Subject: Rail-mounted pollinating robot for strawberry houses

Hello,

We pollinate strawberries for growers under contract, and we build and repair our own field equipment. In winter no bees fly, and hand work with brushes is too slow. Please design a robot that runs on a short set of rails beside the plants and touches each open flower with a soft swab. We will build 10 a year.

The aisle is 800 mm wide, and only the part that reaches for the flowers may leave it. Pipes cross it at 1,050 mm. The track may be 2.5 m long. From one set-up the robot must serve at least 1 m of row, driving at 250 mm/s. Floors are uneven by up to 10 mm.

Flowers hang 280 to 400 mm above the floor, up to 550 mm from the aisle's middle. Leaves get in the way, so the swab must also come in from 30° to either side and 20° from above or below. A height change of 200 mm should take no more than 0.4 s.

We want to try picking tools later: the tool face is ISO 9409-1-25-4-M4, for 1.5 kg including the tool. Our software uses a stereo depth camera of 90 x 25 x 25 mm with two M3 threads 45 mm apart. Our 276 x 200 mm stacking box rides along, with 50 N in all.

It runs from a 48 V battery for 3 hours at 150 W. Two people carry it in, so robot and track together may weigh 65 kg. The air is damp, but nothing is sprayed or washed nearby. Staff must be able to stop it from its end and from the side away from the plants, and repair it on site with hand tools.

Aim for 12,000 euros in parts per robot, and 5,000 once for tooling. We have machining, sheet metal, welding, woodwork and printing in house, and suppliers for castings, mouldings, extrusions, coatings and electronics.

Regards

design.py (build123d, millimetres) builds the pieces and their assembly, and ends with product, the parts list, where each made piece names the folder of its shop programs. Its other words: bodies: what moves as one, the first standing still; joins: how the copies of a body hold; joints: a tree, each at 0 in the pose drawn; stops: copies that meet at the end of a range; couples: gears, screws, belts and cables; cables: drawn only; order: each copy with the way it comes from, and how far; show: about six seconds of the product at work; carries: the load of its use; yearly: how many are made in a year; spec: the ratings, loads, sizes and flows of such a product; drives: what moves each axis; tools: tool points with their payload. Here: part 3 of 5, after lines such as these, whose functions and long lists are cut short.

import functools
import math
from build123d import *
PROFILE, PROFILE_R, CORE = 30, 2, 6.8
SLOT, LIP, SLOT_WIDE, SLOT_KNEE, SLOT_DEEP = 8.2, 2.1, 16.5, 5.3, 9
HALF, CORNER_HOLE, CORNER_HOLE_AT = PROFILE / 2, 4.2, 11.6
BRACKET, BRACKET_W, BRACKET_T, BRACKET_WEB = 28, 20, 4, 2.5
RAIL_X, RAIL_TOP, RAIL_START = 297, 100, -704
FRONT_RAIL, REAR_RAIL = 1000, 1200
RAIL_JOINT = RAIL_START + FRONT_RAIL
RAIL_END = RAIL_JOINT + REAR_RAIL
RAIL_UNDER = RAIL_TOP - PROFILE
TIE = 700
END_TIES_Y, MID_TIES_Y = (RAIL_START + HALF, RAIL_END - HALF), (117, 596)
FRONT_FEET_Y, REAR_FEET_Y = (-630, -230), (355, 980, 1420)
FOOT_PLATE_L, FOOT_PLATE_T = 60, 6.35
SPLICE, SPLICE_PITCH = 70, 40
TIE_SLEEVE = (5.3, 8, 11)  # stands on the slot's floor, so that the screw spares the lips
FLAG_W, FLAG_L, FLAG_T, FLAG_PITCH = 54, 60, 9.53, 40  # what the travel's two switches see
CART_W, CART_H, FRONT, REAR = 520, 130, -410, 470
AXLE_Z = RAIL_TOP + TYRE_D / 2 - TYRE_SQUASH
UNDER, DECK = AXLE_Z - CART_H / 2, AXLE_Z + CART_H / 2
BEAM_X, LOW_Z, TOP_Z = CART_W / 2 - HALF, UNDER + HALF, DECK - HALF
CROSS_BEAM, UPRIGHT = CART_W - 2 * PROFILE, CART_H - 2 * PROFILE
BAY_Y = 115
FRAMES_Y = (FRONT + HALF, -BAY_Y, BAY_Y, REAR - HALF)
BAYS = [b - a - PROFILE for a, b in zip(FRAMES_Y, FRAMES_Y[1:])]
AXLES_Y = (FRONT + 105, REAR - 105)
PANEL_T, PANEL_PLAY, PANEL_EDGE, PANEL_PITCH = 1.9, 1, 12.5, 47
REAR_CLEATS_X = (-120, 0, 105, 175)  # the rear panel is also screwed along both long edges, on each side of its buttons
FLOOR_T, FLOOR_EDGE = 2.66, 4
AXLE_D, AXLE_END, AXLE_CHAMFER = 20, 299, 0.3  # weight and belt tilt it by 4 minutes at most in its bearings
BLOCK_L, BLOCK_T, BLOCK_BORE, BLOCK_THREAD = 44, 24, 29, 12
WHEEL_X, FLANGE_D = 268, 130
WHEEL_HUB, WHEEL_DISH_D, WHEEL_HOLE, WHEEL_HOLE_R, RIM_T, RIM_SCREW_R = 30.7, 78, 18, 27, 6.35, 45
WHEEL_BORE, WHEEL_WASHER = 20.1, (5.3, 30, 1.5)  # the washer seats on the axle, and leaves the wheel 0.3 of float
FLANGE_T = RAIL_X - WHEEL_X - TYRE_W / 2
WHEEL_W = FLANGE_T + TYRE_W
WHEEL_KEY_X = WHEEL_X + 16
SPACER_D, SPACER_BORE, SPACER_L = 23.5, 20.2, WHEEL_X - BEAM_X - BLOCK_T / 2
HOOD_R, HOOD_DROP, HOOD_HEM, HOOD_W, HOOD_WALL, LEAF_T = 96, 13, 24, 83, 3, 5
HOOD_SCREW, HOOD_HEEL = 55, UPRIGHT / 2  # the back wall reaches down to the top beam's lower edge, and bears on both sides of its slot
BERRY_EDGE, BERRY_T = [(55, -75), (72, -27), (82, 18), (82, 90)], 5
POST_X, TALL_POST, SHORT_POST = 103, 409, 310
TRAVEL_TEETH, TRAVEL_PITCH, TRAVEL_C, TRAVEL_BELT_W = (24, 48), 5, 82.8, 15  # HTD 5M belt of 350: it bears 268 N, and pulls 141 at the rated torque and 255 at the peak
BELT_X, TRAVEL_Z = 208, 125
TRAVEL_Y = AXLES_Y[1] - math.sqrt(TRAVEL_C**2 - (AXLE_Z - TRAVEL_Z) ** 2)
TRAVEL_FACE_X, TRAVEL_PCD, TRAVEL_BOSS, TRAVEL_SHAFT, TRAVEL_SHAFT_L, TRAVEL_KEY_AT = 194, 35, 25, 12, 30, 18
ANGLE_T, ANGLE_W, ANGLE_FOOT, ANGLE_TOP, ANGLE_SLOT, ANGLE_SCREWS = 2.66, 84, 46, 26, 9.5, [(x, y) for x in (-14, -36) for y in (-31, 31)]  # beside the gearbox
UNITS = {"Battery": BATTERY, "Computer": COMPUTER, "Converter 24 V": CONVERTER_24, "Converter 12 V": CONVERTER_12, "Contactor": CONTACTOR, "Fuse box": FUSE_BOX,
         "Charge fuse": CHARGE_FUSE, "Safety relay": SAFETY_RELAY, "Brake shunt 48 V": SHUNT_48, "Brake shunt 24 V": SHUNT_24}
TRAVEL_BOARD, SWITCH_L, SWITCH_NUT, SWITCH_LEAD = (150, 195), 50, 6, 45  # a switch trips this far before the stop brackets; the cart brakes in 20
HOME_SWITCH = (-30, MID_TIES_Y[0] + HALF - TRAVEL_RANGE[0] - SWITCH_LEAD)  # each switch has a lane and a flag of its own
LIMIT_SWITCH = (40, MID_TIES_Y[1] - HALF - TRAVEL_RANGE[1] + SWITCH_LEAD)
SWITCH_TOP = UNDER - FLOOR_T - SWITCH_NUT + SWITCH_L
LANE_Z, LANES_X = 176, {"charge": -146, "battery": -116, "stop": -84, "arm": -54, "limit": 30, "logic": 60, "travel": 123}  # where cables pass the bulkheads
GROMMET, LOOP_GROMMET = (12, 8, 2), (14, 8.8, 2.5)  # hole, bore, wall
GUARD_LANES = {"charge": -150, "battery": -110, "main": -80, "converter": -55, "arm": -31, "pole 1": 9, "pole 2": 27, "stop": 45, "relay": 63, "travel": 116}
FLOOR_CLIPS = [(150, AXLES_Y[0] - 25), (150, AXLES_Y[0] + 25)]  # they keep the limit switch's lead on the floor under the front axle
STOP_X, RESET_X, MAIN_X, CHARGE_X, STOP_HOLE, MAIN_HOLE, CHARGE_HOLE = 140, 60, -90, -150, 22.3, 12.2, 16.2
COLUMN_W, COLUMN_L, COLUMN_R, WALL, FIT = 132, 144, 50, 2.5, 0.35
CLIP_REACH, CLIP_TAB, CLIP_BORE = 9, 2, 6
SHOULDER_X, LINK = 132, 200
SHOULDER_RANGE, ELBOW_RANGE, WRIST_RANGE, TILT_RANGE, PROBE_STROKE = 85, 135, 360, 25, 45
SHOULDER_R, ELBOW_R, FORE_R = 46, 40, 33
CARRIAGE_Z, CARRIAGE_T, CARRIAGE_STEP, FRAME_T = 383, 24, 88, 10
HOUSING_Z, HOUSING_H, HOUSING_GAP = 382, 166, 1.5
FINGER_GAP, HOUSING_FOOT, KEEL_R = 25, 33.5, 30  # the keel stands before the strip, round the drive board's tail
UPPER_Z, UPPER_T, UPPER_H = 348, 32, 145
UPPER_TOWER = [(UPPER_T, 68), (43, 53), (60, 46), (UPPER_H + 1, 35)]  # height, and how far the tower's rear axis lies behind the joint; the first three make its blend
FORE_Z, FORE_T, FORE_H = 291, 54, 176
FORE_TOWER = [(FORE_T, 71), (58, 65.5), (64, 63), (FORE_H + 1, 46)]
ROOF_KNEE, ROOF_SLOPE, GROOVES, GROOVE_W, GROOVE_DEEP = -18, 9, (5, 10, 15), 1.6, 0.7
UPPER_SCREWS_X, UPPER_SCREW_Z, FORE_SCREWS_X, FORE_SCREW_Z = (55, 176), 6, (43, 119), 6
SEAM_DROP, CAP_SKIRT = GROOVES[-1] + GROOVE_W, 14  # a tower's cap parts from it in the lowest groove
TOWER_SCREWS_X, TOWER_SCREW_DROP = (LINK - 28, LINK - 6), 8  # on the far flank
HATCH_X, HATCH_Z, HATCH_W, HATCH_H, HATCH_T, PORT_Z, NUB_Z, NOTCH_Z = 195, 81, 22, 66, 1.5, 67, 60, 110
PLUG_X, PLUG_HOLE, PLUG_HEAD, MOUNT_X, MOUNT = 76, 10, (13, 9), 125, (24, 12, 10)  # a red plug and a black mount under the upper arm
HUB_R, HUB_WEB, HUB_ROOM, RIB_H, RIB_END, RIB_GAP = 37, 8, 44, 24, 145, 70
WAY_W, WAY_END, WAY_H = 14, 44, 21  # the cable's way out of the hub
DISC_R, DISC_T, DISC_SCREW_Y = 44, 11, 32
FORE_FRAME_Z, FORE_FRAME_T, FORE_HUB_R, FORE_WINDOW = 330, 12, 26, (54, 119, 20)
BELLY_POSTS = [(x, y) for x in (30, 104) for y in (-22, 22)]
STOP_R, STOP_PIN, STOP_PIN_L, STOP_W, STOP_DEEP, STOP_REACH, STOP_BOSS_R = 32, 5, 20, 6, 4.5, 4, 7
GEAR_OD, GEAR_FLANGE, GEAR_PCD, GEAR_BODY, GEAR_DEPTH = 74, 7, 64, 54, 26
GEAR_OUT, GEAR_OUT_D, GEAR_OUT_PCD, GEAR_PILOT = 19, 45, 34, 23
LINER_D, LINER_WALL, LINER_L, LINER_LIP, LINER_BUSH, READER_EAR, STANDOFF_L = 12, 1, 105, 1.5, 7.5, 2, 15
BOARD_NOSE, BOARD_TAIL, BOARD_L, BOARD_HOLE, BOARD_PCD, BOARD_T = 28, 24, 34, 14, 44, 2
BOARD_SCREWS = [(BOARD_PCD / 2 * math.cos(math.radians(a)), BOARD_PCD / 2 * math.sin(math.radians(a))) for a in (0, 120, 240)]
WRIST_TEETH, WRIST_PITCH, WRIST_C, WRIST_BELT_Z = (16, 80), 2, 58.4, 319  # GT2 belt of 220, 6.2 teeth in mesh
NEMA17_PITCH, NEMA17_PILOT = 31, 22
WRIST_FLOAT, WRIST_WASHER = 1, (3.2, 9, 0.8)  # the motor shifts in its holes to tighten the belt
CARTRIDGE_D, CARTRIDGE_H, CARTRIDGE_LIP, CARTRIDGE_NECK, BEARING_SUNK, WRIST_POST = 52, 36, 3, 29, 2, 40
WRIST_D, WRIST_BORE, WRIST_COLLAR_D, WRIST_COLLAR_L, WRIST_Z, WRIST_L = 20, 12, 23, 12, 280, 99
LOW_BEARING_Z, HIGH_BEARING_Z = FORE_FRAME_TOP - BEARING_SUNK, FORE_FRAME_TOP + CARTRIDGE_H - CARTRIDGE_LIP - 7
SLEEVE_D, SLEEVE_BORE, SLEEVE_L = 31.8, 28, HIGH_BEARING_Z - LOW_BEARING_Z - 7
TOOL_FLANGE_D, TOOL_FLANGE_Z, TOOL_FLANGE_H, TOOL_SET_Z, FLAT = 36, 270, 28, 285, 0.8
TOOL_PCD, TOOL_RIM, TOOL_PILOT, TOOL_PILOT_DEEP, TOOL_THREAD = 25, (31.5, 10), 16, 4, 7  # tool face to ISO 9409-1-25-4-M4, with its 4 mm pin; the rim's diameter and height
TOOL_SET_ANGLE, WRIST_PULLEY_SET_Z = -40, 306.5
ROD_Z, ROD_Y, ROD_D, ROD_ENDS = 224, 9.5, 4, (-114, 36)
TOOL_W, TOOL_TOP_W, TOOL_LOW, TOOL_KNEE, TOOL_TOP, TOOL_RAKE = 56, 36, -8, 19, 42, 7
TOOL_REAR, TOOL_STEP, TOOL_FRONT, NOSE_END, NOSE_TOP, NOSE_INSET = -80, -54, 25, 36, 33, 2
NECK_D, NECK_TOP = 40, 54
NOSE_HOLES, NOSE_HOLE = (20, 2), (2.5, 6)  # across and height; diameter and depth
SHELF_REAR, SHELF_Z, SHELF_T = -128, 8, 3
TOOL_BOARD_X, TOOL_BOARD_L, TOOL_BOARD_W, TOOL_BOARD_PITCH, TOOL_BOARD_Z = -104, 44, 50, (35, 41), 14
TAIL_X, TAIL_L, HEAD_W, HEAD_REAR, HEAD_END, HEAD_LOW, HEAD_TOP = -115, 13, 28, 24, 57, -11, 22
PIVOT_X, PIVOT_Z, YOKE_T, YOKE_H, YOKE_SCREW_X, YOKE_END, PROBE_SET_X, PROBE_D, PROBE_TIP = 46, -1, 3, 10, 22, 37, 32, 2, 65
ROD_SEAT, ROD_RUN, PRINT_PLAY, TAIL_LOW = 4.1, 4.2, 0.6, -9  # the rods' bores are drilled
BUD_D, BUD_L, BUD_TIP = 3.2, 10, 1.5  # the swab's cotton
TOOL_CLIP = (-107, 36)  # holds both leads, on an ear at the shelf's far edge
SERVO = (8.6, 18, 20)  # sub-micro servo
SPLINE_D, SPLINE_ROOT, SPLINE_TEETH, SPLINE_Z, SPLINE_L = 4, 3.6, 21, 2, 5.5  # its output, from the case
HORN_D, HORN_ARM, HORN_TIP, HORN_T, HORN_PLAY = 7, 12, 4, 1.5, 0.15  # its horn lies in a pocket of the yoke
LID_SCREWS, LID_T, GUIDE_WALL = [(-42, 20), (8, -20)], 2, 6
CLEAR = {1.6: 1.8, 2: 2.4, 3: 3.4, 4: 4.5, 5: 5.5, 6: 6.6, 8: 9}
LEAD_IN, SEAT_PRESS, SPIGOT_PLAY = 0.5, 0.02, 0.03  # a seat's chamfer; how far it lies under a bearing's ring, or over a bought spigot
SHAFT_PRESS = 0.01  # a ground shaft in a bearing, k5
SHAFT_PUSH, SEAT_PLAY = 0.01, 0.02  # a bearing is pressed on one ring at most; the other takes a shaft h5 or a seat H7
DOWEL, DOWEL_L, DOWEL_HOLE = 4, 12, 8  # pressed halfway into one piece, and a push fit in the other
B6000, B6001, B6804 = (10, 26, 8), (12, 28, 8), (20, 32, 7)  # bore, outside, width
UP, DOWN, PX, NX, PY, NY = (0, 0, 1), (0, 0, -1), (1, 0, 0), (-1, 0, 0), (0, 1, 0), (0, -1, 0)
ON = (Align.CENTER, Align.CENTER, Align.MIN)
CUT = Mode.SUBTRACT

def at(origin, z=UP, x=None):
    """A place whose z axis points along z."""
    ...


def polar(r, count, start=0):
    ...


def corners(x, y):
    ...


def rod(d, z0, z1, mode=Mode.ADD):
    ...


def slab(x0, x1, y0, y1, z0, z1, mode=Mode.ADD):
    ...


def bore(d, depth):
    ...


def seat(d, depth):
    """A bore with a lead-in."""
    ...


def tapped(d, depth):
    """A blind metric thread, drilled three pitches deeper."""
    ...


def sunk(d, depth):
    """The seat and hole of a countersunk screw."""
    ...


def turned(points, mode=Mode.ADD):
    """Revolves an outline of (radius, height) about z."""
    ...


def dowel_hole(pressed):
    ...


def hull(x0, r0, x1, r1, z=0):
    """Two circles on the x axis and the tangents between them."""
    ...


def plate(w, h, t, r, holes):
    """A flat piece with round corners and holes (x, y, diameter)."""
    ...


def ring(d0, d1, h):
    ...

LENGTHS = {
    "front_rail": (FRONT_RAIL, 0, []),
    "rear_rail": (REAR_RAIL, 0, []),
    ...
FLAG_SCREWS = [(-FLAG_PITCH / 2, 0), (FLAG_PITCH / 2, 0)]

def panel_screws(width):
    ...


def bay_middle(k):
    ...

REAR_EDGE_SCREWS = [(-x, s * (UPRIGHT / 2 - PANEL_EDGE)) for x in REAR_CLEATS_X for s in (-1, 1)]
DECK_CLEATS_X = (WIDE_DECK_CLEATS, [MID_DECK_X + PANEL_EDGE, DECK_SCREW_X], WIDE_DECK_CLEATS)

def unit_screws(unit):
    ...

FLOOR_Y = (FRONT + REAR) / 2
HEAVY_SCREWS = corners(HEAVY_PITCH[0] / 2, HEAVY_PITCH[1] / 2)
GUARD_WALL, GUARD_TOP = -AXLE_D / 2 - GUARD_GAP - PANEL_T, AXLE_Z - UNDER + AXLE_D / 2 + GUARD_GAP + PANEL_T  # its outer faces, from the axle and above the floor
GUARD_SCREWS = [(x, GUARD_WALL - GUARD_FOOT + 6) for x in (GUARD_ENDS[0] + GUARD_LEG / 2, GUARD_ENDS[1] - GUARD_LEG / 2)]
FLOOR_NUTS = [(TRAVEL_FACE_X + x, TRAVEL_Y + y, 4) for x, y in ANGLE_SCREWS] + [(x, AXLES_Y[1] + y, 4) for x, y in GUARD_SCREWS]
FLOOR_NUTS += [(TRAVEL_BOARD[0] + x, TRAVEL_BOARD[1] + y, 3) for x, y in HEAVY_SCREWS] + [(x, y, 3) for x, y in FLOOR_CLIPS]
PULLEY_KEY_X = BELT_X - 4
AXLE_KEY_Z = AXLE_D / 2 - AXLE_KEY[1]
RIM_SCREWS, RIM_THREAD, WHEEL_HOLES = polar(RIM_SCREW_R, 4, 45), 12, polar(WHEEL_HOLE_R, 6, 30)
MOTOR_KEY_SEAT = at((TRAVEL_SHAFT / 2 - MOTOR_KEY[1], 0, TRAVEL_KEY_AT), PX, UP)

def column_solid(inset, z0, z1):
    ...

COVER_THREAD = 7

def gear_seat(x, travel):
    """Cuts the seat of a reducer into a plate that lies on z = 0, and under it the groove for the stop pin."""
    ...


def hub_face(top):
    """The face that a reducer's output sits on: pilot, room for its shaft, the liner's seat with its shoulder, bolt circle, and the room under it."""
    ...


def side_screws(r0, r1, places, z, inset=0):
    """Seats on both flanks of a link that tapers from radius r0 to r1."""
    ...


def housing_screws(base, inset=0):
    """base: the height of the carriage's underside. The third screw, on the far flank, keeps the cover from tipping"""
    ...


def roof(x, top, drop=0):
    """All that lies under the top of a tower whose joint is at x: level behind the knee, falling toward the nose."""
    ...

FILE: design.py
def grooved(body, x, top):
    """The solid that body(inset) gives, with its falling top and the three grooves under it."""
    with BuildPart() as part:
        add(body(0))
        add(roof(x, top), mode=Mode.INTERSECT)
        for drop in GROOVES:
            with BuildPart(mode=CUT):
                add(roof(x, top, drop))
                add(roof(x, top, drop + GROOVE_W), mode=CUT)
                add(body(GROOVE_DEEP), mode=CUT)
    return part.part


def link_body(r0, r1, tower, inset):
    """A tapered bar with a leaning tower whose flanks run on from the bar's."""
    rows = [(tower[0][0] - inset, tower[0][1]), *tower[1:]]
    sections = [hull(LINK - back, r1 + (r0 - r1) * back / LINK - inset, LINK, r1 - inset, z) for z, back in rows]
    with BuildPart() as part:
        extrude(hull(0, r0 - inset, LINK, r1 - inset), rows[0][0])
        loft(sections[:3])
        loft(sections[2:], ruled=True)
    return part.part


def tower_screws(r0, r1, top):
    return side_screws(r0, r1, TOWER_SCREWS_X, top - SEAM_DROP - TOWER_SCREW_DROP)[1::2]


def link_cover(r0, r1, tower, top):
    """A link's cover up to the seam of its cap."""
    with BuildPart() as part:
        add(link_body(r0, r1, tower, 0))
        add(link_body(r0, r1, tower, WALL), mode=CUT)
        add(roof(LINK, top, SEAM_DROP), mode=Mode.INTERSECT)
        with Locations(*tower_screws(r0, r1, top)):
            bore(3.2, WALL + 1)
    return part.part


def tower_cap(r0, r1, tower, top):
    """The grooved top of a link's tower, with a skirt that reaches into the cover; board, plugs and motor lie open under it."""
    body, back = functools.partial(link_body, r0, r1, tower), tower[-1][1]

    def skirt(inset):
        return hull(LINK - back, r1 + (r0 - r1) * back / LINK - inset, LINK, r1 - inset)

    with BuildPart() as part:
        add(grooved(body, LINK, top))
        add(roof(LINK, top, SEAM_DROP), mode=CUT)
        with BuildPart():
            extrude(skirt(WALL + FIT), top)
            add(roof(LINK, top, 1), mode=Mode.INTERSECT)
            add(roof(LINK, top, SEAM_DROP + CAP_SKIRT), mode=CUT)
        with BuildPart(mode=CUT):
            extrude(skirt(2 * WALL + FIT), top)
            add(roof(LINK, top, WALL), mode=Mode.INTERSECT)
        with Locations(*tower_screws(r0, r1, top)):
            rod(7, -11, -WALL - FIT - 1)
            bore(2.3, 11)
    return part.part


def housing_body(inset):
    with BuildPart() as part:
        extrude(hull(0, SHOULDER_R - inset, SHOULDER_X, SHOULDER_R - inset), HOUSING_H + 1)
        add(column_solid(-FINGER_GAP - inset, HOUSING_FOOT - inset, HOUSING_H + 1), mode=CUT)
        with Locations((SHOULDER_X - BOARD_L, 0)):
            rod(2 * (KEEL_R - inset), HOUSING_FOOT - WALL, HOUSING_H + 1)
        add(column_solid(-HOUSING_GAP, 0, HOUSING_FOOT), mode=CUT)
    return part.part


LOOP_PORT, LOOP_D, SADDLE = (120, 112), 9, (110, 324)  # the tool's cable leaves the housing's far flank, and is held on the forearm's
SADDLE_REACH = FORE_FRAME_Z + FORE_SCREW_Z - SADDLE[1]


def make_shoulder_cover():
    with BuildPart() as part:
        add(grooved(housing_body, SHOULDER_X, HOUSING_H))
        with BuildPart(mode=CUT):
            add(housing_body(WALL))
            add(roof(SHOULDER_X, HOUSING_H, WALL), mode=Mode.INTERSECT)
        with Locations(*housing_screws(CARRIAGE_Z - HOUSING_Z)):
            sunk(3, WALL + 1)
        with Locations(at((LOOP_PORT[0], SHOULDER_R, LOOP_PORT[1]), PY)):
            bore(LOOP_GROMMET[0], WALL + 1)
    return part.part


UPPER_HUB = CARRIAGE_Z + FRAME_T + GEAR_FLANGE - GEAR_OUT - UPPER_Z
DISC_SCREWS = [(0, -DISC_SCREW_Y), (0, DISC_SCREW_Y)]


def cable_way():
    with BuildSketch() as way:
        RectangleRounded(WAY_END, WAY_W, 5.5, align=(Align.MIN, Align.CENTER))
    return way.sketch


def make_upper_arm_frame():
    outline = hull(0, SHOULDER_R - WALL - FIT, LINK, ELBOW_R - WALL - FIT)
    with BuildPart() as part:
        extrude(outline, RIB_H)
        slab(RIB_END, 2 * LINK, -SHOULDER_R, SHOULDER_R, FRAME_T, RIB_H, CUT)
        with Locations((HUB_R + 1 + LINK / 2, 0, FRAME_T)):
            add(plate(LINK, RIB_GAP, RIB_H, 10, []), mode=CUT)
        rod(2 * HUB_R, 0, UPPER_HUB)
        hub_face(UPPER_HUB)
        extrude(cable_way(), WAY_H, mode=CUT)
        with Locations((STOP_R, 0, UPPER_HUB)):
            bore(STOP_PIN - SEAT_PRESS, UPPER_HUB - WAY_H)
        with Locations(*[at((x, y, 0), DOWN) for x, y in DISC_SCREWS]):
            tapped(3, COVER_THREAD)
        with Locations(*side_screws(SHOULDER_R, ELBOW_R, UPPER_SCREWS_X, UPPER_SCREW_Z, WALL + FIT)):
            tapped(3, COVER_THREAD)
        for x, d in ((PLUG_X, PLUG_HOLE), (MOUNT_X, 3)):
            with Locations((x, 0)):
                rod(d, 0, FRAME_T, CUT)
        gear_seat(LINK, ELBOW_RANGE)
    return part.part


def make_blanking_plug():
    with BuildPart() as part:
        rod(PLUG_HEAD[0], 0, PLUG_HEAD[1])
        fillet(part.edges().sort_by(Axis.Z)[-1], 5)
        rod(PLUG_HOLE + 0.08, 2 - FRAME_T, 0)
    return part.part


def make_tie_mount():
    with BuildPart() as part:
        add(plate(*MOUNT, 2, []))
        with Locations((0, 0, MOUNT[2])):
            CounterBoreHole(CLEAR[3] / 2, 3.2, MOUNT[2] - WALL)
        with Locations((-8, 0, 6), (8, 0, 6)):
            Box(5, MOUNT[1], 2, mode=CUT)
    return part.part


def make_upper_arm_cover():
    with BuildPart() as part:
        add(link_cover(SHOULDER_R, ELBOW_R, UPPER_TOWER, UPPER_H))
        rod(2 * HUB_R + 1, 0, UPPER_T, CUT)
        with Locations(*side_screws(SHOULDER_R, ELBOW_R, UPPER_SCREWS_X, UPPER_SCREW_Z)):
            sunk(3, WALL + 1)
    return part.part


def make_elbow_cap():
    return tower_cap(SHOULDER_R, ELBOW_R, UPPER_TOWER, UPPER_H)


def make_hub_cover():
    with BuildPart() as part:
        turned([(0, -DISC_T), (DISC_R - 6, -DISC_T), (DISC_R, -5), (DISC_R, 0), (DISC_R - WALL, 0), (DISC_R - WALL, -4), (DISC_R - 7, WALL - DISC_T), (0, WALL - DISC_T)])
        with Locations(*DISC_SCREWS):
            rod(10, WALL - DISC_T, 0)
            rod(6.5, -DISC_T, -WALL, CUT)
            rod(CLEAR[3], -WALL, 0, CUT)
    return part.part


FORE_HUB = UPPER_Z + FRAME_T + GEAR_FLANGE - GEAR_OUT - FORE_FRAME_Z
WRIST_MOTOR_X = LINK - WRIST_C
WRIST_MOTOR_SCREWS = [(WRIST_MOTOR_X + x, y) for x, y in corners(NEMA17_PITCH / 2, NEMA17_PITCH / 2)]
CARTRIDGE_SCREWS = polar(BOARD_PCD / 2, 3, 60)
MOTOR_SUNK, MOTOR_HEAD = 5.3, WRIST_WASHER[1] + 2 * WRIST_FLOAT
FORE_HEAD, FORE_SUNK, FORE_PIN_Z = 6.5, 4.5, UPPER_Z + STOP_REACH - STOP_PIN_L - FORE_FRAME_Z
SADDLE_THREAD = at((SADDLE[0], FORE_R - WALL - FIT, FORE_SCREW_Z), PY)


def make_forearm_frame():
    start, end, width = FORE_WINDOW
    with BuildPart() as part:
        extrude(hull(0, FORE_R - WALL - FIT, LINK, FORE_R - WALL - FIT), FORE_FRAME_T)
        extrude(hull(0, FORE_HUB_R, STOP_R, STOP_BOSS_R), FORE_HUB)
        hub_face(FORE_HUB)
        with Locations((STOP_R, 0, FORE_HUB)):
            bore(STOP_PIN - SEAT_PRESS, FORE_HUB)
        with Locations(((start + end) / 2, 0)):
            add(plate(end - start, width, FORE_FRAME_T, 8, []), mode=CUT)
        for x, cut, d, depth in ((WRIST_MOTOR_X, bore, NEMA17_PILOT + 2 * WRIST_FLOAT, FORE_FRAME_T),
                                 (LINK, seat, B6804[1] + SPIGOT_PLAY, BEARING_SUNK), (LINK, bore, CARTRIDGE_NECK, FORE_FRAME_T)):
            with Locations((x, 0, FORE_FRAME_T)):
                cut(d, depth)
        with Locations(*[at((x, y, 0), DOWN) for x, y in WRIST_MOTOR_SCREWS]):
            bore(3 + 2 * WRIST_FLOAT, FORE_FRAME_T)
            bore(MOTOR_HEAD, MOTOR_SUNK)
        with Locations(*[at((LINK + x, y, 0), DOWN) for x, y in CARTRIDGE_SCREWS]):
            bore(CLEAR[3], FORE_FRAME_T)
            bore(FORE_HEAD, FORE_SUNK)
        with Locations(*BELLY_POSTS):
            rod(3, 0, FORE_FRAME_T, CUT)
        with Locations(*side_screws(FORE_R, FORE_R, FORE_SCREWS_X, FORE_SCREW_Z, WALL + FIT)):
            tapped(3, COVER_THREAD)
        with Locations(SADDLE_THREAD):
            tapped(3, COVER_THREAD + 2)
    return part.part

def make_forearm_cover():
    with BuildPart() as part:
        add(link_cover(FORE_R, FORE_R, FORE_TOWER, FORE_H))
        extrude(hull(0, FORE_HUB_R + 0.5, STOP_R, STOP_BOSS_R + 0.5), FORE_T, mode=CUT)
        with Locations(at((SADDLE[0], FORE_R, SADDLE[1] + SADDLE_REACH - FORE_Z), PY)):
            bore(CLEAR[3], WALL)
        with Locations(at((HATCH_X, 1 - FORE_R, HATCH_Z), NY)):  # the raised service panel with its port, nub and nail notch
            add(plate(HATCH_W, HATCH_H, HATCH_T + 1, 6, []))
        with Locations((HATCH_X, -FORE_R, PORT_Z)):
            Box(7, 8, 6, mode=CUT)
        with Locations(at((HATCH_X, -FORE_R - HATCH_T, NUB_Z), NY)):
            Cone(3, 2.2, HATCH_T, align=ON)
        with Locations(at((HATCH_X, -FORE_R - 0.5, NOTCH_Z), NY)):
            add(plate(7, 2, HATCH_T, 0.8, []), mode=CUT)
        with Locations(*side_screws(FORE_R, FORE_R, FORE_SCREWS_X, FORE_FRAME_Z + FORE_SCREW_Z - FORE_Z)):
            sunk(3, WALL + 1)
    return part.part


def make_wrist_cap():
    return tower_cap(FORE_R, FORE_R, FORE_TOWER, FORE_H)


def make_cable_saddle():
    with BuildPart() as part:
        with Locations((0, -SADDLE_REACH / 2)):
            add(plate(10, SADDLE_REACH + 10, 1.5, 2, [(0, -SADDLE_REACH / 2, 3.2)]))
        with Locations(at((-4, 0, LOOP_D / 2 + 2), PX)):
            add(ring(LOOP_D, LOOP_D + 3, 8))
    return part.part


def make_belly_plate():
    tall = FORE_FRAME_Z - FORE_Z
    with BuildPart() as part:
        extrude(hull(0, FORE_R - WALL - 0.3, LINK, FORE_R - WALL - 0.3), WALL)
        with Locations((LINK, 0)):
            rod(TOOL_FLANGE_D + 2, 0, WALL, CUT)
        with Locations(*BELLY_POSTS):
            rod(11, 0, tall)
            rod(7, 0, tall - WALL, CUT)
            rod(CLEAR[3], 0, tall, CUT)
    return part.part


# ================================================================ Wrist
def make_wrist_cartridge():
    with BuildPart() as part:
        add(ring(CARTRIDGE_NECK, CARTRIDGE_D, CARTRIDGE_H))
        rod(B6804[1] + SEAT_PLAY, 0, CARTRIDGE_H - CARTRIDGE_LIP, CUT)
        chamfer(part.edges().group_by(Axis.Z)[0].sort_by(SortBy.RADIUS)[0], 0.5)
        with Locations(*[at((x, y, 0), DOWN) for x, y in CARTRIDGE_SCREWS], *[at((x, y, CARTRIDGE_H)) for x, y in BOARD_SCREWS]):
            tapped(3, COVER_THREAD)
    return part.part


def make_wrist_sleeve():
    return ring(SLEEVE_BORE, SLEEVE_D, SLEEVE_L)


WRIST_COLLAR_Z, CIRCLIP_Z, CIRCLIP_D, CIRCLIP_T = LOW_BEARING_Z - WRIST_COLLAR_L - WRIST_Z, HIGH_BEARING_Z + B6804[2] - WRIST_Z, 19, 1.2
WRIST_FLATS = [(z - WRIST_Z - 3.5, z - WRIST_Z + 3.5) for z in (TOOL_SET_Z, WRIST_PULLEY_SET_Z)]


def make_wrist_shaft():
    with BuildPart() as part:
        rod(WRIST_D, 0, WRIST_COLLAR_Z)
        rod(WRIST_D + SHAFT_PRESS, WRIST_COLLAR_Z, WRIST_L)
        circles = part.edges().filter_by(GeomType.CIRCLE).sort_by(Axis.Z)
        chamfer([circles[0], circles[-1]], 0.5)
        rod(WRIST_COLLAR_D, WRIST_COLLAR_Z, WRIST_COLLAR_Z + WRIST_COLLAR_L)
        rod(WRIST_BORE, 0, WRIST_L, CUT)
        with Locations((0, 0, CIRCLIP_Z)):
            add(ring(CIRCLIP_D, WRIST_COLLAR_D, CIRCLIP_T + 0.1), mode=CUT)
        for z0, z1 in WRIST_FLATS:
            slab(-WRIST_D, WRIST_D, WRIST_D / 2 - FLAT, WRIST_D, z0, z1, CUT)
    return part.part


def make_circlip():
    with BuildPart() as part:
        add(ring(CIRCLIP_D, 23.6, CIRCLIP_T))
        slab(0, WRIST_D, -1.5, 1.5, 0, CIRCLIP_T, CUT)
    return part.part


def make_wrist_motor():
    with BuildPart() as part:
        slab(-21, 21, -21, 21, 0, 58)
        chamfer(part.edges().filter_by(Axis.Z), 4)
        rod(38, 58, 72)
        rod(NEMA17_PILOT, -2, 0)
        rod(5.2, -2, 10, CUT)
        with Locations(*corners(NEMA17_PITCH / 2, NEMA17_PITCH / 2)):
            rod(3, 0, 5.5, CUT)
    return part.part


TOOL_SCREWS, TOOL_PIN = polar(TOOL_PCD / 2, 4, 45), (TOOL_PCD / 2, 0)


def make_tool_flange():
    with BuildPart() as part:
        add(ring(WRIST_BORE, TOOL_FLANGE_D, TOOL_FLANGE_H))
        add(ring(TOOL_RIM[0], TOOL_FLANGE_D + 1, TOOL_RIM[1]), mode=CUT)  # a tool may centre on the rim
        rod(WRIST_D + SPIGOT_PLAY, WRIST_Z - TOOL_FLANGE_Z, TOOL_FLANGE_H, CUT)
        chamfer(part.edges().group_by(Axis.Z)[-1], 0.5)
        with Locations(at((0, TOOL_FLANGE_D / 2, TOOL_SET_Z - TOOL_FLANGE_Z), PY)):
            bore(5, TOOL_FLANGE_D / 2)
        with Locations(at((0, 0, 0), DOWN)):
            seat(TOOL_PILOT + SEAT_PLAY, TOOL_PILOT_DEEP)
        with Locations(*[at((x, y, 0), DOWN) for x, y in TOOL_SCREWS]):
            tapped(4, TOOL_THREAD)
        with Locations(at((*TOOL_PIN, 0), DOWN)):
            dowel_hole(pressed=False)
    return part.part


# ================================================================ Tool
def tool_prism(x0, x1, inset, low, top):
    """The body's six-sided section, drawn along x."""
    lean = (TOOL_W - TOOL_TOP_W) / 2 / (TOOL_TOP - TOOL_KNEE)
    flank = [(TOOL_W / 2 - inset, low), (TOOL_W / 2 - inset, TOOL_KNEE), (TOOL_W / 2 - inset - lean * (top - TOOL_KNEE), top)]
    with BuildPart() as part:
        with BuildSketch(Plane.YZ.offset(x0)):
            Polygon(*flank, *[(-y, z) for y, z in flank[::-1]], align=None)
        extrude(amount=x1 - x0)
    return part.part


FLANGE_TURN = Rot(0, 0, TOOL_SET_ANGLE - 90)
TOOL_SEAT, TOOL_ROOF = TOOL_FLANGE_Z - ROD_Z, TOOL_TOP - WALL
TOOL_BOARD_SCREWS = [(TOOL_BOARD_X + x, y) for x, y in corners(TOOL_BOARD_PITCH[0] / 2, TOOL_BOARD_PITCH[1] / 2)]
ROOM_ENDS, PILOT = (TOOL_STEP + GUIDE_WALL, HEAD_REAR - 1 - GUIDE_WALL), 1.7
SLIDE_MOTOR_X, PROBE_STOP_X = TOOL_STEP + WALL, TAIL_X + TAIL_L + PROBE_STROKE


def rod_bores(d, x0, x1):
    with Locations(*[at((0, s * ROD_Y, 0), PX) for s in (-1, 1)]):
        rod(d, x0, x1, CUT)


def make_tool_body():
    with BuildPart() as part:
        add(tool_prism(TOOL_REAR, TOOL_FRONT, 0, TOOL_LOW, TOOL_TOP))
        add(tool_prism(TOOL_FRONT, NOSE_END, NOSE_INSET, TOOL_LOW, NOSE_TOP))
        slab(TOOL_REAR, TOOL_STEP, -TOOL_W, TOOL_W, TOOL_LOW, SHELF_Z, CUT)
        with BuildSketch(Plane.XZ):
            Polygon((TOOL_REAR, TOOL_KNEE), (TOOL_REAR + TOOL_RAKE, TOOL_TOP), (TOOL_REAR, TOOL_TOP), align=None)
        extrude(amount=TOOL_W, both=True, mode=CUT)
        with Locations(*[at((0, s * ROD_Y, 0), PX) for s in (-1, 1)]):
            rod(6.6, PROBE_STOP_X, TOOL_STEP)  # the tail block stops on these
        slab(SHELF_REAR, TOOL_REAR, -TOOL_W / 2, TOOL_W / 2, SHELF_Z, SHELF_Z + SHELF_T)
        rod(NECK_D, TOOL_KNEE, NECK_TOP)
        rod(TOOL_RIM[0] + PRINT_PLAY, TOOL_SEAT, NECK_TOP, CUT)
        add(tool_prism(*ROOM_ENDS, WALL, TOOL_LOW, TOOL_ROOF), mode=CUT)
        add(tool_prism(TOOL_REAR, ROOM_ENDS[0], WALL, SHELF_Z + SHELF_T, TOOL_ROOF), mode=CUT)
        slab(HEAD_REAR - 1, NOSE_END, -HEAD_W / 2 - 1, HEAD_W / 2 + 1, TOOL_LOW, HEAD_TOP + 5, CUT)  # the head draws in here
        slab(ROOM_ENDS[1], HEAD_REAR, -5, 5, 10, HEAD_TOP + 5, CUT)  # way for the servo's lead
        slab(SLIDE_MOTOR_X, ROOM_ENDS[0], -6.3, 6.3, TOOL_LOW, 5.3, CUT)  # seat of the slide's motor
        slab(TOOL_STEP, SLIDE_MOTOR_X, -2.3, 2.3, TOOL_LOW, 2.3, CUT)
        with Locations(*[at((SLIDE_MOTOR_X, s * 4.5, 0), PX) for s in (-1, 1)]):
            bore(CLEAR[1.6], WALL)
        rod_bores(ROD_RUN, PROBE_STOP_X, HEAD_REAR)
        with Locations(*[at((NOSE_END, s * NOSE_HOLES[0], NOSE_HOLES[1]), PX) for s in (-1, 1)]):
            bore(*NOSE_HOLE)
        with Locations(FLANGE_TURN), Locations(*TOOL_SCREWS):
            rod(CLEAR[4], TOOL_ROOF, TOOL_SEAT, CUT)
        with Locations(FLANGE_TURN * Pos(*TOOL_PIN)):
            rod(DOWEL - SEAT_PRESS, TOOL_ROOF, TOOL_SEAT, CUT)
        rod(TOOL_PILOT - 0.2, TOOL_SEAT, TOOL_SEAT + TOOL_PILOT_DEEP - 1)
        rod(WRIST_BORE, TOOL_ROOF, NECK_TOP, CUT)
        slab(TOOL_CLIP[0] - 6, TOOL_CLIP[0] + CLIP_REACH + 6, 0, TOOL_CLIP[1] + 6, SHELF_Z, SHELF_Z + SHELF_T)
        with Locations((*TOOL_CLIP, SHELF_Z + SHELF_T)):
            rod(7, -8, 0)
            bore(2.3, 8)
        with Locations(*TOOL_BOARD_SCREWS):
            rod(5.5, SHELF_Z, TOOL_BOARD_Z)
            rod(PILOT, SHELF_Z, TOOL_BOARD_Z, CUT)
        for x, y in LID_SCREWS:
            slab(x - 3, x + 3, *sorted((y - math.copysign(3, y), math.copysign(TOOL_W / 2 - 1, y))), TOOL_LOW + LID_T, TOOL_LOW + 10)
            with Locations((x, y)):
                rod(PILOT, TOOL_LOW, TOOL_LOW + 10, CUT)
    return part.part


LID_X = sum(ROOM_ENDS) / 2


def make_tool_lid():
    return plate(ROOM_ENDS[1] - ROOM_ENDS[0] - 0.6, TOOL_W - 2 * WALL - 0.6, LID_T, 1, [(x - LID_X, y, CLEAR[2]) for x, y in LID_SCREWS])


TOOL_BOARD_T = 1.6


def make_tool_board():
    return plate(TOOL_BOARD_L, TOOL_BOARD_W, TOOL_BOARD_T, 2, [(x - TOOL_BOARD_X, y, 2.4) for x, y in TOOL_BOARD_SCREWS])


def make_slide_motor():
    with BuildPart() as part:
        slab(-6, 6, -5, 5, -9, 0)
        with BuildSketch(Plane.XY.offset(-9)):
            Circle(6)
            Rectangle(12, 10, mode=Mode.INTERSECT)
        extrude(amount=-23)
        bore(4.2, 4)
        with Locations((-4.5, 0), (4.5, 0)):
            bore(1.6, 2)
    return part.part


def make_guide_rod():
    with BuildPart() as part:
        rod(ROD_D, *ROD_ENDS)
    return part.part


LEAD_SCREW_L = 60


def make_lead_screw():
    with BuildPart() as part:
        rod(4, -3.8, LEAD_SCREW_L)
    return part.part


TAIL_INSERTS = [at((TAIL_X + TAIL_L / 2, s * ROD_Y, TAIL_LOW), DOWN) for s in (-1, 1)]  # set screws hold the block on its rods


def make_tail_block():
    with BuildPart() as part:
        slab(TAIL_X, TAIL_X + TAIL_L, -HEAD_W / 2, HEAD_W / 2, TAIL_LOW, SHELF_Z - 1)
        chamfer(part.edges().filter_by(Axis.X), 1)
        rod_bores(ROD_SEAT, TAIL_X, 0)
        with Locations(at((TAIL_X + TAIL_L, 0, 0), PX)):
            bore(5, 6)
            bore(CLEAR[4], TAIL_L)
        with Locations(*TAIL_INSERTS):
            bore(4, 4)
            bore(CLEAR[3], -TAIL_LOW)
    return part.part


SERVO_LOW, HORN_ROOM = PIVOT_Z - 5, HORN_D / 2 + 0.5
YOKE_IN = HEAD_W / 2 + 0.3


def make_probe_head():
    thick, wide, tall = SERVO
    with BuildPart() as part:
        slab(HEAD_REAR, HEAD_END, -HEAD_W / 2, HEAD_W / 2, HEAD_LOW, HEAD_TOP)
        fillet(part.edges().filter_by(Axis.Y), 2)
        rod_bores(ROD_SEAT, HEAD_REAR, ROD_ENDS[1])
        slab(PIVOT_X - thick / 2, HEAD_END, -wide / 2 - 0.2, wide / 2 + 0.2, SERVO_LOW, SERVO_LOW + tall + 5, CUT)
        slab(HEAD_REAR, PIVOT_X, -4, 4, SERVO_LOW + tall - 3, SERVO_LOW + tall + 5, CUT)  # way for the servo's lead
        slab(PIVOT_X - HORN_ROOM, HEAD_END, 0, HEAD_W, PIVOT_Z - HORN_ROOM, PIVOT_Z + HORN_ROOM, CUT)
        with Locations(at((PIVOT_X, -HEAD_W / 2, PIVOT_Z), NY)):
            bore(SPLINE_D + 0.5, 5)
    return part.part


def make_tilt_servo():
    """Its output turns about y."""
    thick, wide, tall = SERVO
    with BuildPart() as part:
        slab(-thick / 2, thick / 2, -wide / 2, wide / 2, -5, tall - 5)
        with Locations(at((0, wide / 2, 0), PY)):
            bore(SPLINE_D + 0.2, 4)
    return part.part


SERVO_FACE, HORN_Z, SPLINE_THREAD = at((0, SERVO[1] / 2, 0), PY), YOKE_IN - SERVO[1] / 2, 4.5


def spline_section():
    tips, roots = polar(SPLINE_D / 2, SPLINE_TEETH), polar(SPLINE_ROOT / 2, SPLINE_TEETH, 180 / SPLINE_TEETH)
    with BuildSketch(Plane.XY.offset(SPLINE_Z)) as section:
        Polygon(*[corner for tooth in zip(tips, roots) for corner in tooth], align=None)
    return section.sketch


def make_servo_output():
    with BuildPart() as part:
        rod(SPLINE_D, -3.8, SPLINE_Z)
        extrude(spline_section(), SPLINE_L - SPLINE_Z)
        rod(2, SPLINE_L - SPLINE_THREAD, SPLINE_L, CUT)
    return part.part


def horn_arm(play=0):
    return hull(0, HORN_D / 2 + play, HORN_ARM, HORN_TIP / 2 + play, HORN_Z)


def make_servo_horn():
    with BuildPart() as part:
        rod(HORN_D, SPLINE_Z, HORN_Z)
        extrude(horn_arm(), HORN_T)
        extrude(spline_section(), SPLINE_L - SPLINE_Z, mode=CUT)
        rod(CLEAR[2], SPLINE_L, HORN_Z + HORN_T, CUT)
    return part.part


def yoke_cheek(side):
    with BuildSketch(Plane.XZ.offset(-side * (YOKE_IN + YOKE_T / 2))) as cheek:
        with Locations((YOKE_SCREW_X / 2, 0)):
            SlotCenterToCenter(YOKE_SCREW_X, YOKE_H)
    extrude(cheek.sketch, YOKE_T / 2, both=True)


YOKE_KEY = (YOKE_SCREW_X - 6, YOKE_SCREW_X - 3)  # a tongue that keeps the loose cheek from turning
PROBE_INSERTS = [at((PROBE_SET_X, 0, s * YOKE_H / 2), (0, 0, s)) for s in (-1, 1)]


def make_yoke():
    with BuildPart() as part:
        yoke_cheek(1)
        with BuildSketch(Plane.XZ):
            with Locations((YOKE_SCREW_X - 1, 0)):
                SlotCenterToCenter(2, YOKE_H)
        extrude(amount=YOKE_IN, both=True)
        with Locations(at((0, 0, 0), PX)):
            rod(YOKE_H + 2, YOKE_SCREW_X, YOKE_END)
            rod(PROBE_D + 0.3, YOKE_SCREW_X + 4, YOKE_END, CUT)
        with Locations(*PROBE_INSERTS):
            bore(3, 3)
            bore(CLEAR[2], YOKE_H / 2)
            rod(4.6, 0, 2, CUT)
        extrude(SERVO_FACE * horn_arm(HORN_PLAY), HORN_T, dir=PY, mode=CUT)
        with Locations(SERVO_FACE):
            rod(CLEAR[2], HORN_Z, HORN_Z + YOKE_T, CUT)
        with Locations(at((YOKE_SCREW_X, -YOKE_IN, 0), NY)):
            bore(PILOT, 8)
        slab(YOKE_KEY[0], YOKE_KEY[1] + 0.1, -YOKE_IN, 2.2 - YOKE_IN, -YOKE_H, YOKE_H, CUT)
    return part.part


def make_yoke_cheek():
    with BuildPart() as part:
        yoke_cheek(-1)
        slab(*YOKE_KEY, -YOKE_IN, 2 - YOKE_IN, -YOKE_H / 2, YOKE_H / 2)
        with Locations(at((0, -YOKE_IN, 0), PY)):
            rod(SPLINE_D, 0, 4.5)
        with Locations(at((YOKE_SCREW_X, -YOKE_IN, 0), PY)):
            bore(CLEAR[2], YOKE_T)
    return part.part


def make_probe():
    with BuildPart() as part:
        rod(PROBE_D, 0, PROBE_TIP - BUD_TIP - YOKE_SCREW_X - 4)
    return part.part


def make_probe_bud():
    with BuildPart() as part:
        turned([(PROBE_D / 2, 0), (BUD_D / 2, BUD_L / 2), (BUD_D / 2, BUD_L - BUD_TIP), (0.5, BUD_L), (0, BUD_L), (0, BUD_L - BUD_TIP), (PROBE_D / 2, BUD_L - BUD_TIP)])
    return part.part


# ================================================================ Places, and the order of assembly
PLACES, BODIES, JOINS = {}, {"track": []}, []
SIDES = (-1, 1)


def direction(place, way=UP):
    return [round(v, 5) + 0 for v in (place * Pos(way)).position - place.position]


def point(place, local=(0, 0, 0)):
    return [round(v, 3) + 0 for v in (place * Pos(local)).position]


def join(kind, copies, others):
    JOINS.extend([a, b, kind] for a, b in zip(copies, others * len(copies) if len(others) == 1 else others))


class Build:
    """Places the pieces of one sub-assembly in its own frame, and notes the steps that bring them there."""

    def __init__(self, name, body, frame=Location()):
        self.name, self.body, self.frame, self.steps = name, body, frame, []

    def place(self, name, *places, body=None):
        known = PLACES.setdefault(name, [])
        copies = [f"{name}-{len(known) + k + 1}" for k in range(len(places))]
        known += [self.frame * place for place in places]
        BODIES.setdefault(body or self.body, []).extend(copies)
        return copies

    def step(self, copies, way=UP, travel=60):
        """way is a direction, or a list of moves from the place outward."""
        if not self.steps:
            self.steps.append({"put": copies})
        elif isinstance(way, list):
            self.steps.append({"put": copies, "path": [direction(self.frame, move) for move in way]})
        else:
            self.steps.append({"put": copies, "from": direction(self.frame, way), "travel": travel})

    def put(self, name, *places, way=None, travel=60, body=None):
        """Without a way, each copy comes along its own z axis, as a screw does."""
        copies, ways = self.place(name, *places, body=body), {}
        for copy, place in zip(copies, places):
            ways.setdefault(str(way or direction(place)), (way or tuple(direction(place)), []))[1].append(copy)
        for each, together in ways.values():
            self.step(together, each, travel)
        return copies

    def unit(self, parts, way=UP, travel=60):
        """The parts (name, place, body) of one bought unit go in together."""
        copies = [self.place(name, place, body=body)[0] for name, place, body in parts]
        self.step(copies, way, travel)
        return copies

    def fit(self, group, way=UP, travel=60):
        self.steps.append({"group": group.name, "steps": group.steps})
        self.step(["@" + group.name], way, travel)

    def belt(self, name, place):
        copies = self.place(name, place)
        self.steps.append({"put": copies, "in_place": "threaded"})
        return copies

    def ties(self, sheet, *places):
        copies = self.place("Cable tie", *places)
        self.steps.append({"put": copies, "in_place": "tied"})
        join("tie", copies, sheet)

    def hammer_nuts(self, *seats, d=5):
        """A seat lies on a profile's face, with x along the slot."""
        for seat in seats:
            axis = direction(self.frame * seat)
            turn = {"at": point(self.frame * seat), "axis": axis, "angle": 90}
            self.steps.append({"put": self.place(f"Hammer nut M{d}", seat * Pos(0, 0, -LIP)), "turn": turn, "from": axis, "travel": 20})

    def brackets(self, *places, crossed=False):
        """crossed: the slot behind the upright leg runs across it."""
        seats = [place * seat for place in places for seat in (Pos(HALF, 0, 0), at((0, 0, HALF), PX, PY if crossed else UP))]
        self.hammer_nuts(*seats)
        copies = [self.put("Corner bracket", place, way=tuple(direction(place, (0.6, 0, 0.8))), travel=30)[0] for place in places]
        for screw in raised(seats, BRACKET_T):
            self.put("Button screw M5x12", screw, travel=30)
        return copies

    def caps(self, profiles, *places):
        join("press", self.put("End cap", *places, travel=20), profiles)

    def bearing(self, name, place, turning, way):
        return self.unit([(name + " outer ring", place, None), (name + " inner ring", place, turning)], way)

    def board(self, place, length=STANDOFF_L, heavy=False, guide=False):
        """A drive board on its standoffs; guide: it carries the bush for a liner."""
        feet, seat = [place * Pos(x, y) for x, y in (HEAVY_SCREWS if heavy else BOARD_SCREWS)], place * Pos(0, 0, length)
        self.put(f"Standoff M3x{length}", *feet)
        if guide:
            aside = Build(f"{self.name} board", self.body, self.frame)
            board = aside.put("Drive board", seat)
            join("glue", aside.put("Liner guide", seat, way=DOWN), board)
            self.fit(aside)
        else:
            self.put("Heavy drive board" if heavy else "Drive board", seat)
        self.put("Cap screw M3x6", *raised(feet, length + BOARD_T))

    def dowels(self, piece, *mouths):
        join("press", self.put("Dowel 4x12", *raised(mouths, -DOWEL_L / 2), travel=20), piece)


def raised(places, height):
    return [place * Pos(0, 0, height) for place in places]


def spread(frame, points, z=0, way=UP):
    return [frame * at((x, y, z), way) for x, y in points]


def facing(origin, x, y):
    return at(origin, tuple(Vector(x).cross(Vector(y))), x)


# ---- Track
def build_rail(s):
    b, z = Build(f"rail {s}", "track"), RAIL_TOP - HALF
    front = b.put("Front rail", at((s * RAIL_X, RAIL_START, z), PY))
    b.put("Slot nut M8", *[at((s * RAIL_X, y, RAIL_UNDER + LIP), DOWN, PY) for y in FRONT_FEET_Y], way=NY, travel=FRONT_RAIL)
    splice = at((s * (RAIL_X + HALF - LIP), RAIL_JOINT, z), (s, 0, 0))
    b.put("Splice bar", splice, way=PY)
    rear = b.put("Rear rail", at((s * RAIL_X, RAIL_JOINT, z), PY), way=PY)
    b.put("Set screw M6x8", *[splice * Pos(k * SPLICE_PITCH / 2, 0, LIP - SLOT_DEEP + 8) for k in SIDES])
    b.put("Slot nut M8", *[at((s * RAIL_X, y, RAIL_UNDER + LIP), DOWN, PY) for y in REAR_FEET_Y], way=PY, travel=REAR_RAIL)
    b.hammer_nuts(*[at((s * RAIL_X, y, RAIL_UNDER), DOWN, PY) for y in END_TIES_Y + MID_TIES_Y])
    b.caps(front + rear, at((s * RAIL_X, RAIL_START, z), NY), at((s * RAIL_X, RAIL_END, z), PY))
    b.put("Foot plate", *[Pos(s * RAIL_X, y, RAIL_UNDER - FOOT_PLATE_T) for y in FRONT_FEET_Y + REAR_FEET_Y], way=DOWN)
    for y in FRONT_FEET_Y + REAR_FEET_Y:
        foot = Build(f"foot {s} {y}", "track")
        foot.put("Levelling foot", Pos(s * RAIL_X, y, 0))
        foot.put("Nut M8", at((s * RAIL_X, y, RAIL_UNDER - FOOT_PLATE_T), DOWN), way=UP)
        b.fit(foot, DOWN)
    return b


def build_track():
    b, z = Build("track", "track"), RAIL_UNDER - HALF
    ties = b.put("Tie", *[at((-TIE / 2, y, z), PX) for y in END_TIES_Y + MID_TIES_Y])
    for s in SIDES:
        b.fit(build_rail(s), UP, 120)
        b.caps(ties[1:], *[at((s * TIE / 2, y, z), (s, 0, 0)) for y in END_TIES_Y[1:] + MID_TIES_Y])
    seats = [at((s * RAIL_X, y, RAIL_UNDER - PROFILE + SLOT_DEEP), DOWN) for y in END_TIES_Y + MID_TIES_Y for s in SIDES]
    b.put("Tie sleeve", *seats)
    b.put("Cap screw M5x40", *raised(seats, TIE_SLEEVE[2]))
    seats = [Pos(s * BEAM_X, y, RAIL_UNDER) for y in END_TIES_Y for s in SIDES]  # a bracket before each low beam ends the travel
    b.hammer_nuts(*seats)
    b.put("Corner bracket", *[each * Rot(0, 0, math.copysign(90, each.position.Y)) * Pos(-HALF, 0) for each in seats])
    b.put("Button screw M5x12", *raised(seats, BRACKET_T))
    b.brackets(*[at((s * RAIL_X, y - HALF, RAIL_UNDER), DOWN, NY) for y in MID_TIES_Y for s in SIDES], crossed=True)
    for flag in (Pos(HOME_SWITCH[0], MID_TIES_Y[0], RAIL_UNDER) * Rot(0, 0, 180), Pos(LIMIT_SWITCH[0], MID_TIES_Y[1], RAIL_UNDER)):
        b.hammer_nuts(*spread(flag, FLAG_SCREWS))
        b.put("Flag", flag)
        b.put("Button screw M5x16", *spread(flag, FLAG_SCREWS, FLAG_T))
    return b


# ---- Cart frame: each length of profile slides in along the slots that hold its screws' heads
POSTS = {-BAY_Y: [("Short post", -POST_X), ("Tall post", POST_X)], BAY_Y: [("Short post", -POST_X)]}
POST_COPIES = {}


def build_strut(name, place, holders=()):
    b = Build(f"{name} {len(PLACES.get(name, [])) + 1}", "cart")
    length, ends, _ = LENGTHS[name.lower().replace(" ", "_")]
    b.copies = b.put(name, place)
    b.put("Button screw M8x16", *[place * end for end in [at((0, 0, -LIP), DOWN), at((0, 0, length + LIP))][:ends]])
    if holders:
        join("clamp", b.put("Panel holder", *holders, travel=length), b.copies)
    return b


def toward_bays(y):
    """The ways along the cart in which a bay lies beside the cross frame at y."""
    return [d for d in SIDES if FRAMES_Y[0] < y + d < FRAMES_Y[-1]]


def build_upright(s, y):
    slots = [facing((s * BEAM_X, y + d * HALF, AXLE_Z), (0, d, 0), (s, 0, 0)) for d in toward_bays(y)]
    slots.append(facing((s * (BEAM_X - HALF), y, AXLE_Z), (-s, 0, 0), PY if y in FRAMES_Y[1::2] else NY))  # for an end panel or a bulkhead
    return build_strut("Upright", Pos(s * BEAM_X, y, UNDER + PROFILE), raised(slots, -PANEL_PITCH / 2) + raised(slots, PANEL_PITCH / 2))


def build_cross_beam(y, z):
    holders = [facing((x, y + d * HALF, z), (0, d, 0), UP) for d in toward_bays(y) for x in DECK_CLEATS_X[FRAMES_Y.index(y) + min(d, 0)] if z == TOP_Z]
    if y == FRAMES_Y[-1]:
        inward = 1 if z == LOW_Z else -1
        holders += [facing((x, y, z + inward * HALF), (0, 0, inward), PY) for x in REAR_CLEATS_X]
    posts = POSTS.get(y, []) if z == TOP_Z else []
    b = build_strut("Post beam" if posts else "Cross beam", at((-CROSS_BEAM / 2, y, z), PX), holders)
    for name, x in posts:
        post = build_strut(name, Pos(x, y, DECK))
        POST_COPIES[x, y] = post.copies
        b.fit(post, (math.copysign(1, x), 0, 0), 180)
    return b


def from_its_end(y):
    return (0, math.copysign(1, y), 0), (REAR if y > 0 else -FRONT) - abs(y) + 120


def build_side(s):
    b = Build(f"side {s}", "cart")
    b.beams = b.put("Low beam", at((s * BEAM_X, FRONT, LOW_Z), PY))
    for y in (-BAY_Y, BAY_Y):
        b.fit(build_upright(s, y), *from_its_end(y))
    b.beams += b.put("Top beam", at((s * BEAM_X, FRONT, TOP_Z), PY), way=PY, travel=REAR - FRONT)
    return b


PULLEY_FACE, PULLEY_FLANGE, MOTOR_HUB, AXLE_HUB = TRAVEL_BELT_W + 2, 82, (27, 8), (40, 10)  # a hub's diameter and length
TRAVEL_MOTOR, ANGLE_PLACE = at((TRAVEL_FACE_X, TRAVEL_Y, TRAVEL_Z), PX), Pos(TRAVEL_FACE_X, TRAVEL_Y, UNDER)


def build_axle(name, y):
    body = name.lower()
    b = Build(body, "cart")
    b.put(name, Pos(0, y, AXLE_Z), body=body)
    if name == "Rear axle":
        pulley = at((BELT_X, y, AXLE_Z), PX, UP)
        b.put("Key 6x6x20", Pos(PULLEY_KEY_X, y, AXLE_Z + AXLE_KEY_Z), body=body)
        b.put("Axle pulley", pulley, travel=130, body=body)
        b.put("Set screw M4x6", pulley * at((0, AXLE_D / 2 + 6, -PULLEY_FACE / 2 - 1 - AXLE_HUB[1] / 2), PY), body=body)
        # The axle is a push fit in its bearings, which carry 6% of their rating: for a new belt, a wheel and the keys come off, and it is drawn 110 aside by hand.
        b.belt("Travel belt", at((BELT_X, TRAVEL_Y, TRAVEL_Z), PX, (0, y - TRAVEL_Y, AXLE_Z - TRAVEL_Z)))
    for s in SIDES:
        seat, block = at((s * (BEAM_X + BLOCK_T / 2), y, AXLE_Z), (s, 0, 0)), Build(f"block {s} {y}", "cart")
        housing = block.put("Bearing block", seat)
        outer, _ = block.bearing("Axle bearing", seat * Pos(0, 0, -B6804[2]), body, (s, 0, 0))
        block.put("Button screw M8x12", *[at((s * BEAM_X, y, AXLE_Z + k * (UPRIGHT / 2 + LIP)), (0, 0, k)) for k in SIDES])
        join("press", [outer], housing)
        b.fit(block, (s, 0, 0), 90)
    return b


def build_floor():
    b = Build("floor", "cart")
    floor = b.put("Floor", Pos(0, FLOOR_Y, UNDER - FLOOR_T))
    for name, unit in UNITS.items():
        b.put(name, Pos(*unit[1], UNDER), travel=100)
        b.put("Button screw M4x8", *spread(Location(), unit_screws(unit), UNDER - FLOOR_T, DOWN))
    for x, y, d in FLOOR_NUTS:
        join("press", b.put(f"Clinch nut M{d}", at((x, y, UNDER - FLOOR_T), DOWN)), floor)
    b.board(Pos(*TRAVEL_BOARD, UNDER), heavy=True)
    for name, place in (("Travel home switch", HOME_SWITCH), ("Travel limit switch", LIMIT_SWITCH)):
        b.put("Nut M12x1", Pos(*place, UNDER))
        b.put(name, Pos(*place, SWITCH_TOP))
        b.put("Nut M12x1", at((*place, UNDER - FLOOR_T), DOWN))
    clips = spread(Location(), FLOOR_CLIPS, UNDER)
    b.put("P-clip", *clips)
    b.put("Cap screw M3x8", *raised(clips, CLIP_TAB))
    return b


def build_travel_drive():
    b = Build("travel drive", "cart")
    b.put("Motor angle", ANGLE_PLACE)
    b.unit([("Travel motor", TRAVEL_MOTOR, None), ("Travel motor shaft", TRAVEL_MOTOR, "travel rotor")], NX, 40)
    b.put("Button screw M4x8", *spread(TRAVEL_MOTOR, polar(TRAVEL_PCD / 2, 4, 45), ANGLE_T))
    pulley = at((BELT_X, TRAVEL_Y, TRAVEL_Z), NX)  # its hub lies away from the gearbox, so that the belt runs close to the bearing
    b.put("Key 4x4x20", TRAVEL_MOTOR * MOTOR_KEY_SEAT, body="travel rotor")
    b.put("Motor pulley", pulley, way=PX, body="travel rotor")
    b.put("Set screw M4x6", pulley * at((0, TRAVEL_SHAFT / 2 + 6, -(PULLEY_FACE + MOTOR_HUB[1]) / 2), PY), body="travel rotor")
    return b


def fit_axle_guard(b):
    place = Pos(0, AXLES_Y[1], UNDER)
    guard = b.put("Axle guard", place, travel=150)
    b.put("Button screw M4x8", *spread(place, GUARD_SCREWS, PANEL_T), travel=150)
    b.ties(guard, *[place * Pos(x, 0, GUARD_TOP) for x in GUARD_LANES.values()])


def build_rear_panel(place):
    b = Build("rear panel", "cart")
    b.put("Rear panel", place)
    face = place * Pos(0, 0, PANEL_T)
    b.put("Stop button", face * Pos(-STOP_X, 0), travel=80)
    b.put("Stop button ring", place * at((-STOP_X, 0, 0), DOWN))
    b.put("Reset button", face * Pos(-RESET_X, 0))
    b.put("Socket nut", place * at((-RESET_X, 0, 0), DOWN))
    for name, nut, x in (("Main switch", "Nut M12x1", MAIN_X), ("Charging socket", "Socket nut", CHARGE_X)):
        b.put(name, face * Pos(-x, 0), way=NY)
        b.put(nut, face * Pos(-x, 0))
    return b

def fit_bulkhead(b, name, s, lanes):
    place, wall = at((0, s * (BAY_Y - HALF + PANEL_T), AXLE_Z), (0, -s, 0), (s, 0, 0)), Build(name.lower(), "cart")
    sheet = wall.put(name, place)
    join("snap", wall.put("Grommet", *spread(place, [(s * LANES_X[lane], LANE_Z - AXLE_Z) for lane in lanes], (PANEL_T + GROMMET[2]) / 2)), sheet)
    b.fit(wall, [(0, -s * 30, 0), (0, 0, 150)])
    b.put("Button screw M4x8", *spread(place, panel_screws(CROSS_BEAM), PANEL_T))


def build_hood(s, y):
    b = Build(f"hood {s} {y}", "cart", at((s * CART_W / 2, y, AXLE_Z), (s, 0, 0), (0, s, 0)))
    hood = b.put("Hood", Location())
    join("press", b.put("Insert M4", *[at((k * HOOD_SCREW, TOP_Z - AXLE_Z, 0), DOWN) for k in SIDES]), hood)  # all inserts are knurled, and melted in
    join("glue", b.put("Berry plate", Pos(0, 0, HOOD_W - LEAF_T - BERRY_T), way=NY, travel=120), hood)
    return b


def fit_wheel(b, s, y, body):
    hub = at((s * WHEEL_X, y, AXLE_Z), (s, 0, 0), UP)
    b.put("Wheel spacer", hub * Pos(0, 0, -SPACER_L), body=body)
    b.put("Key 6x6x20", Pos(s * WHEEL_KEY_X, y, AXLE_Z + AXLE_KEY_Z), travel=90, body=body)
    wheel = Build(f"wheel {s} {y}", body)
    drum = wheel.put("Wheel", hub)
    join("press", wheel.put("Tyre", hub * Pos(0, 0, FLANGE_T)), drum)  # stretched onto the drum
    wheel.put("Wheel rim", hub * Pos(0, 0, WHEEL_W))
    wheel.put("Button screw M4x16", *spread(hub, RIM_SCREWS, WHEEL_W + RIM_T))
    b.fit(wheel, (s, 0, 0))
    end = hub * Pos(0, 0, AXLE_END - WHEEL_X)
    b.put("Wheel washer", end, body=body)
    b.put("Button screw M5x12", end * Pos(0, 0, WHEEL_WASHER[2]), body=body)
    b.fit(build_hood(s, y), UP, 180)
    for k in SIDES:
        b.put("Cap screw M4x25", at((s * (BEAM_X - HALF + SLOT_DEEP), y + k * HOOD_SCREW, TOP_Z), (-s, 0, 0)), way=[(-s * 50, 0, 0), (0, -k * 30, 0), (0, 0, 100)])


def fit_panels(b):
    for s in SIDES:
        for k, name in enumerate(("Front side panel", "Mid side panel", "Rear side panel")):
            place = at((s * (CART_W / 2 - PANEL_T), bay_middle(k), AXLE_Z), (s, 0, 0))
            b.put(name, place)
            b.put("Button screw M4x8", *spread(place, panel_screws(BAYS[k]), PANEL_T))
    front, rear = at((0, FRONT + PANEL_T, AXLE_Z), NY), at((0, REAR - PANEL_T, AXLE_Z), PY, NX)
    b.put("Front panel", front)
    b.fit(build_rear_panel(rear), PY, 80)
    b.put("Button screw M4x8", *spread(front, panel_screws(CROSS_BEAM), PANEL_T), *spread(rear, panel_screws(CROSS_BEAM) + REAR_EDGE_SCREWS, PANEL_T))
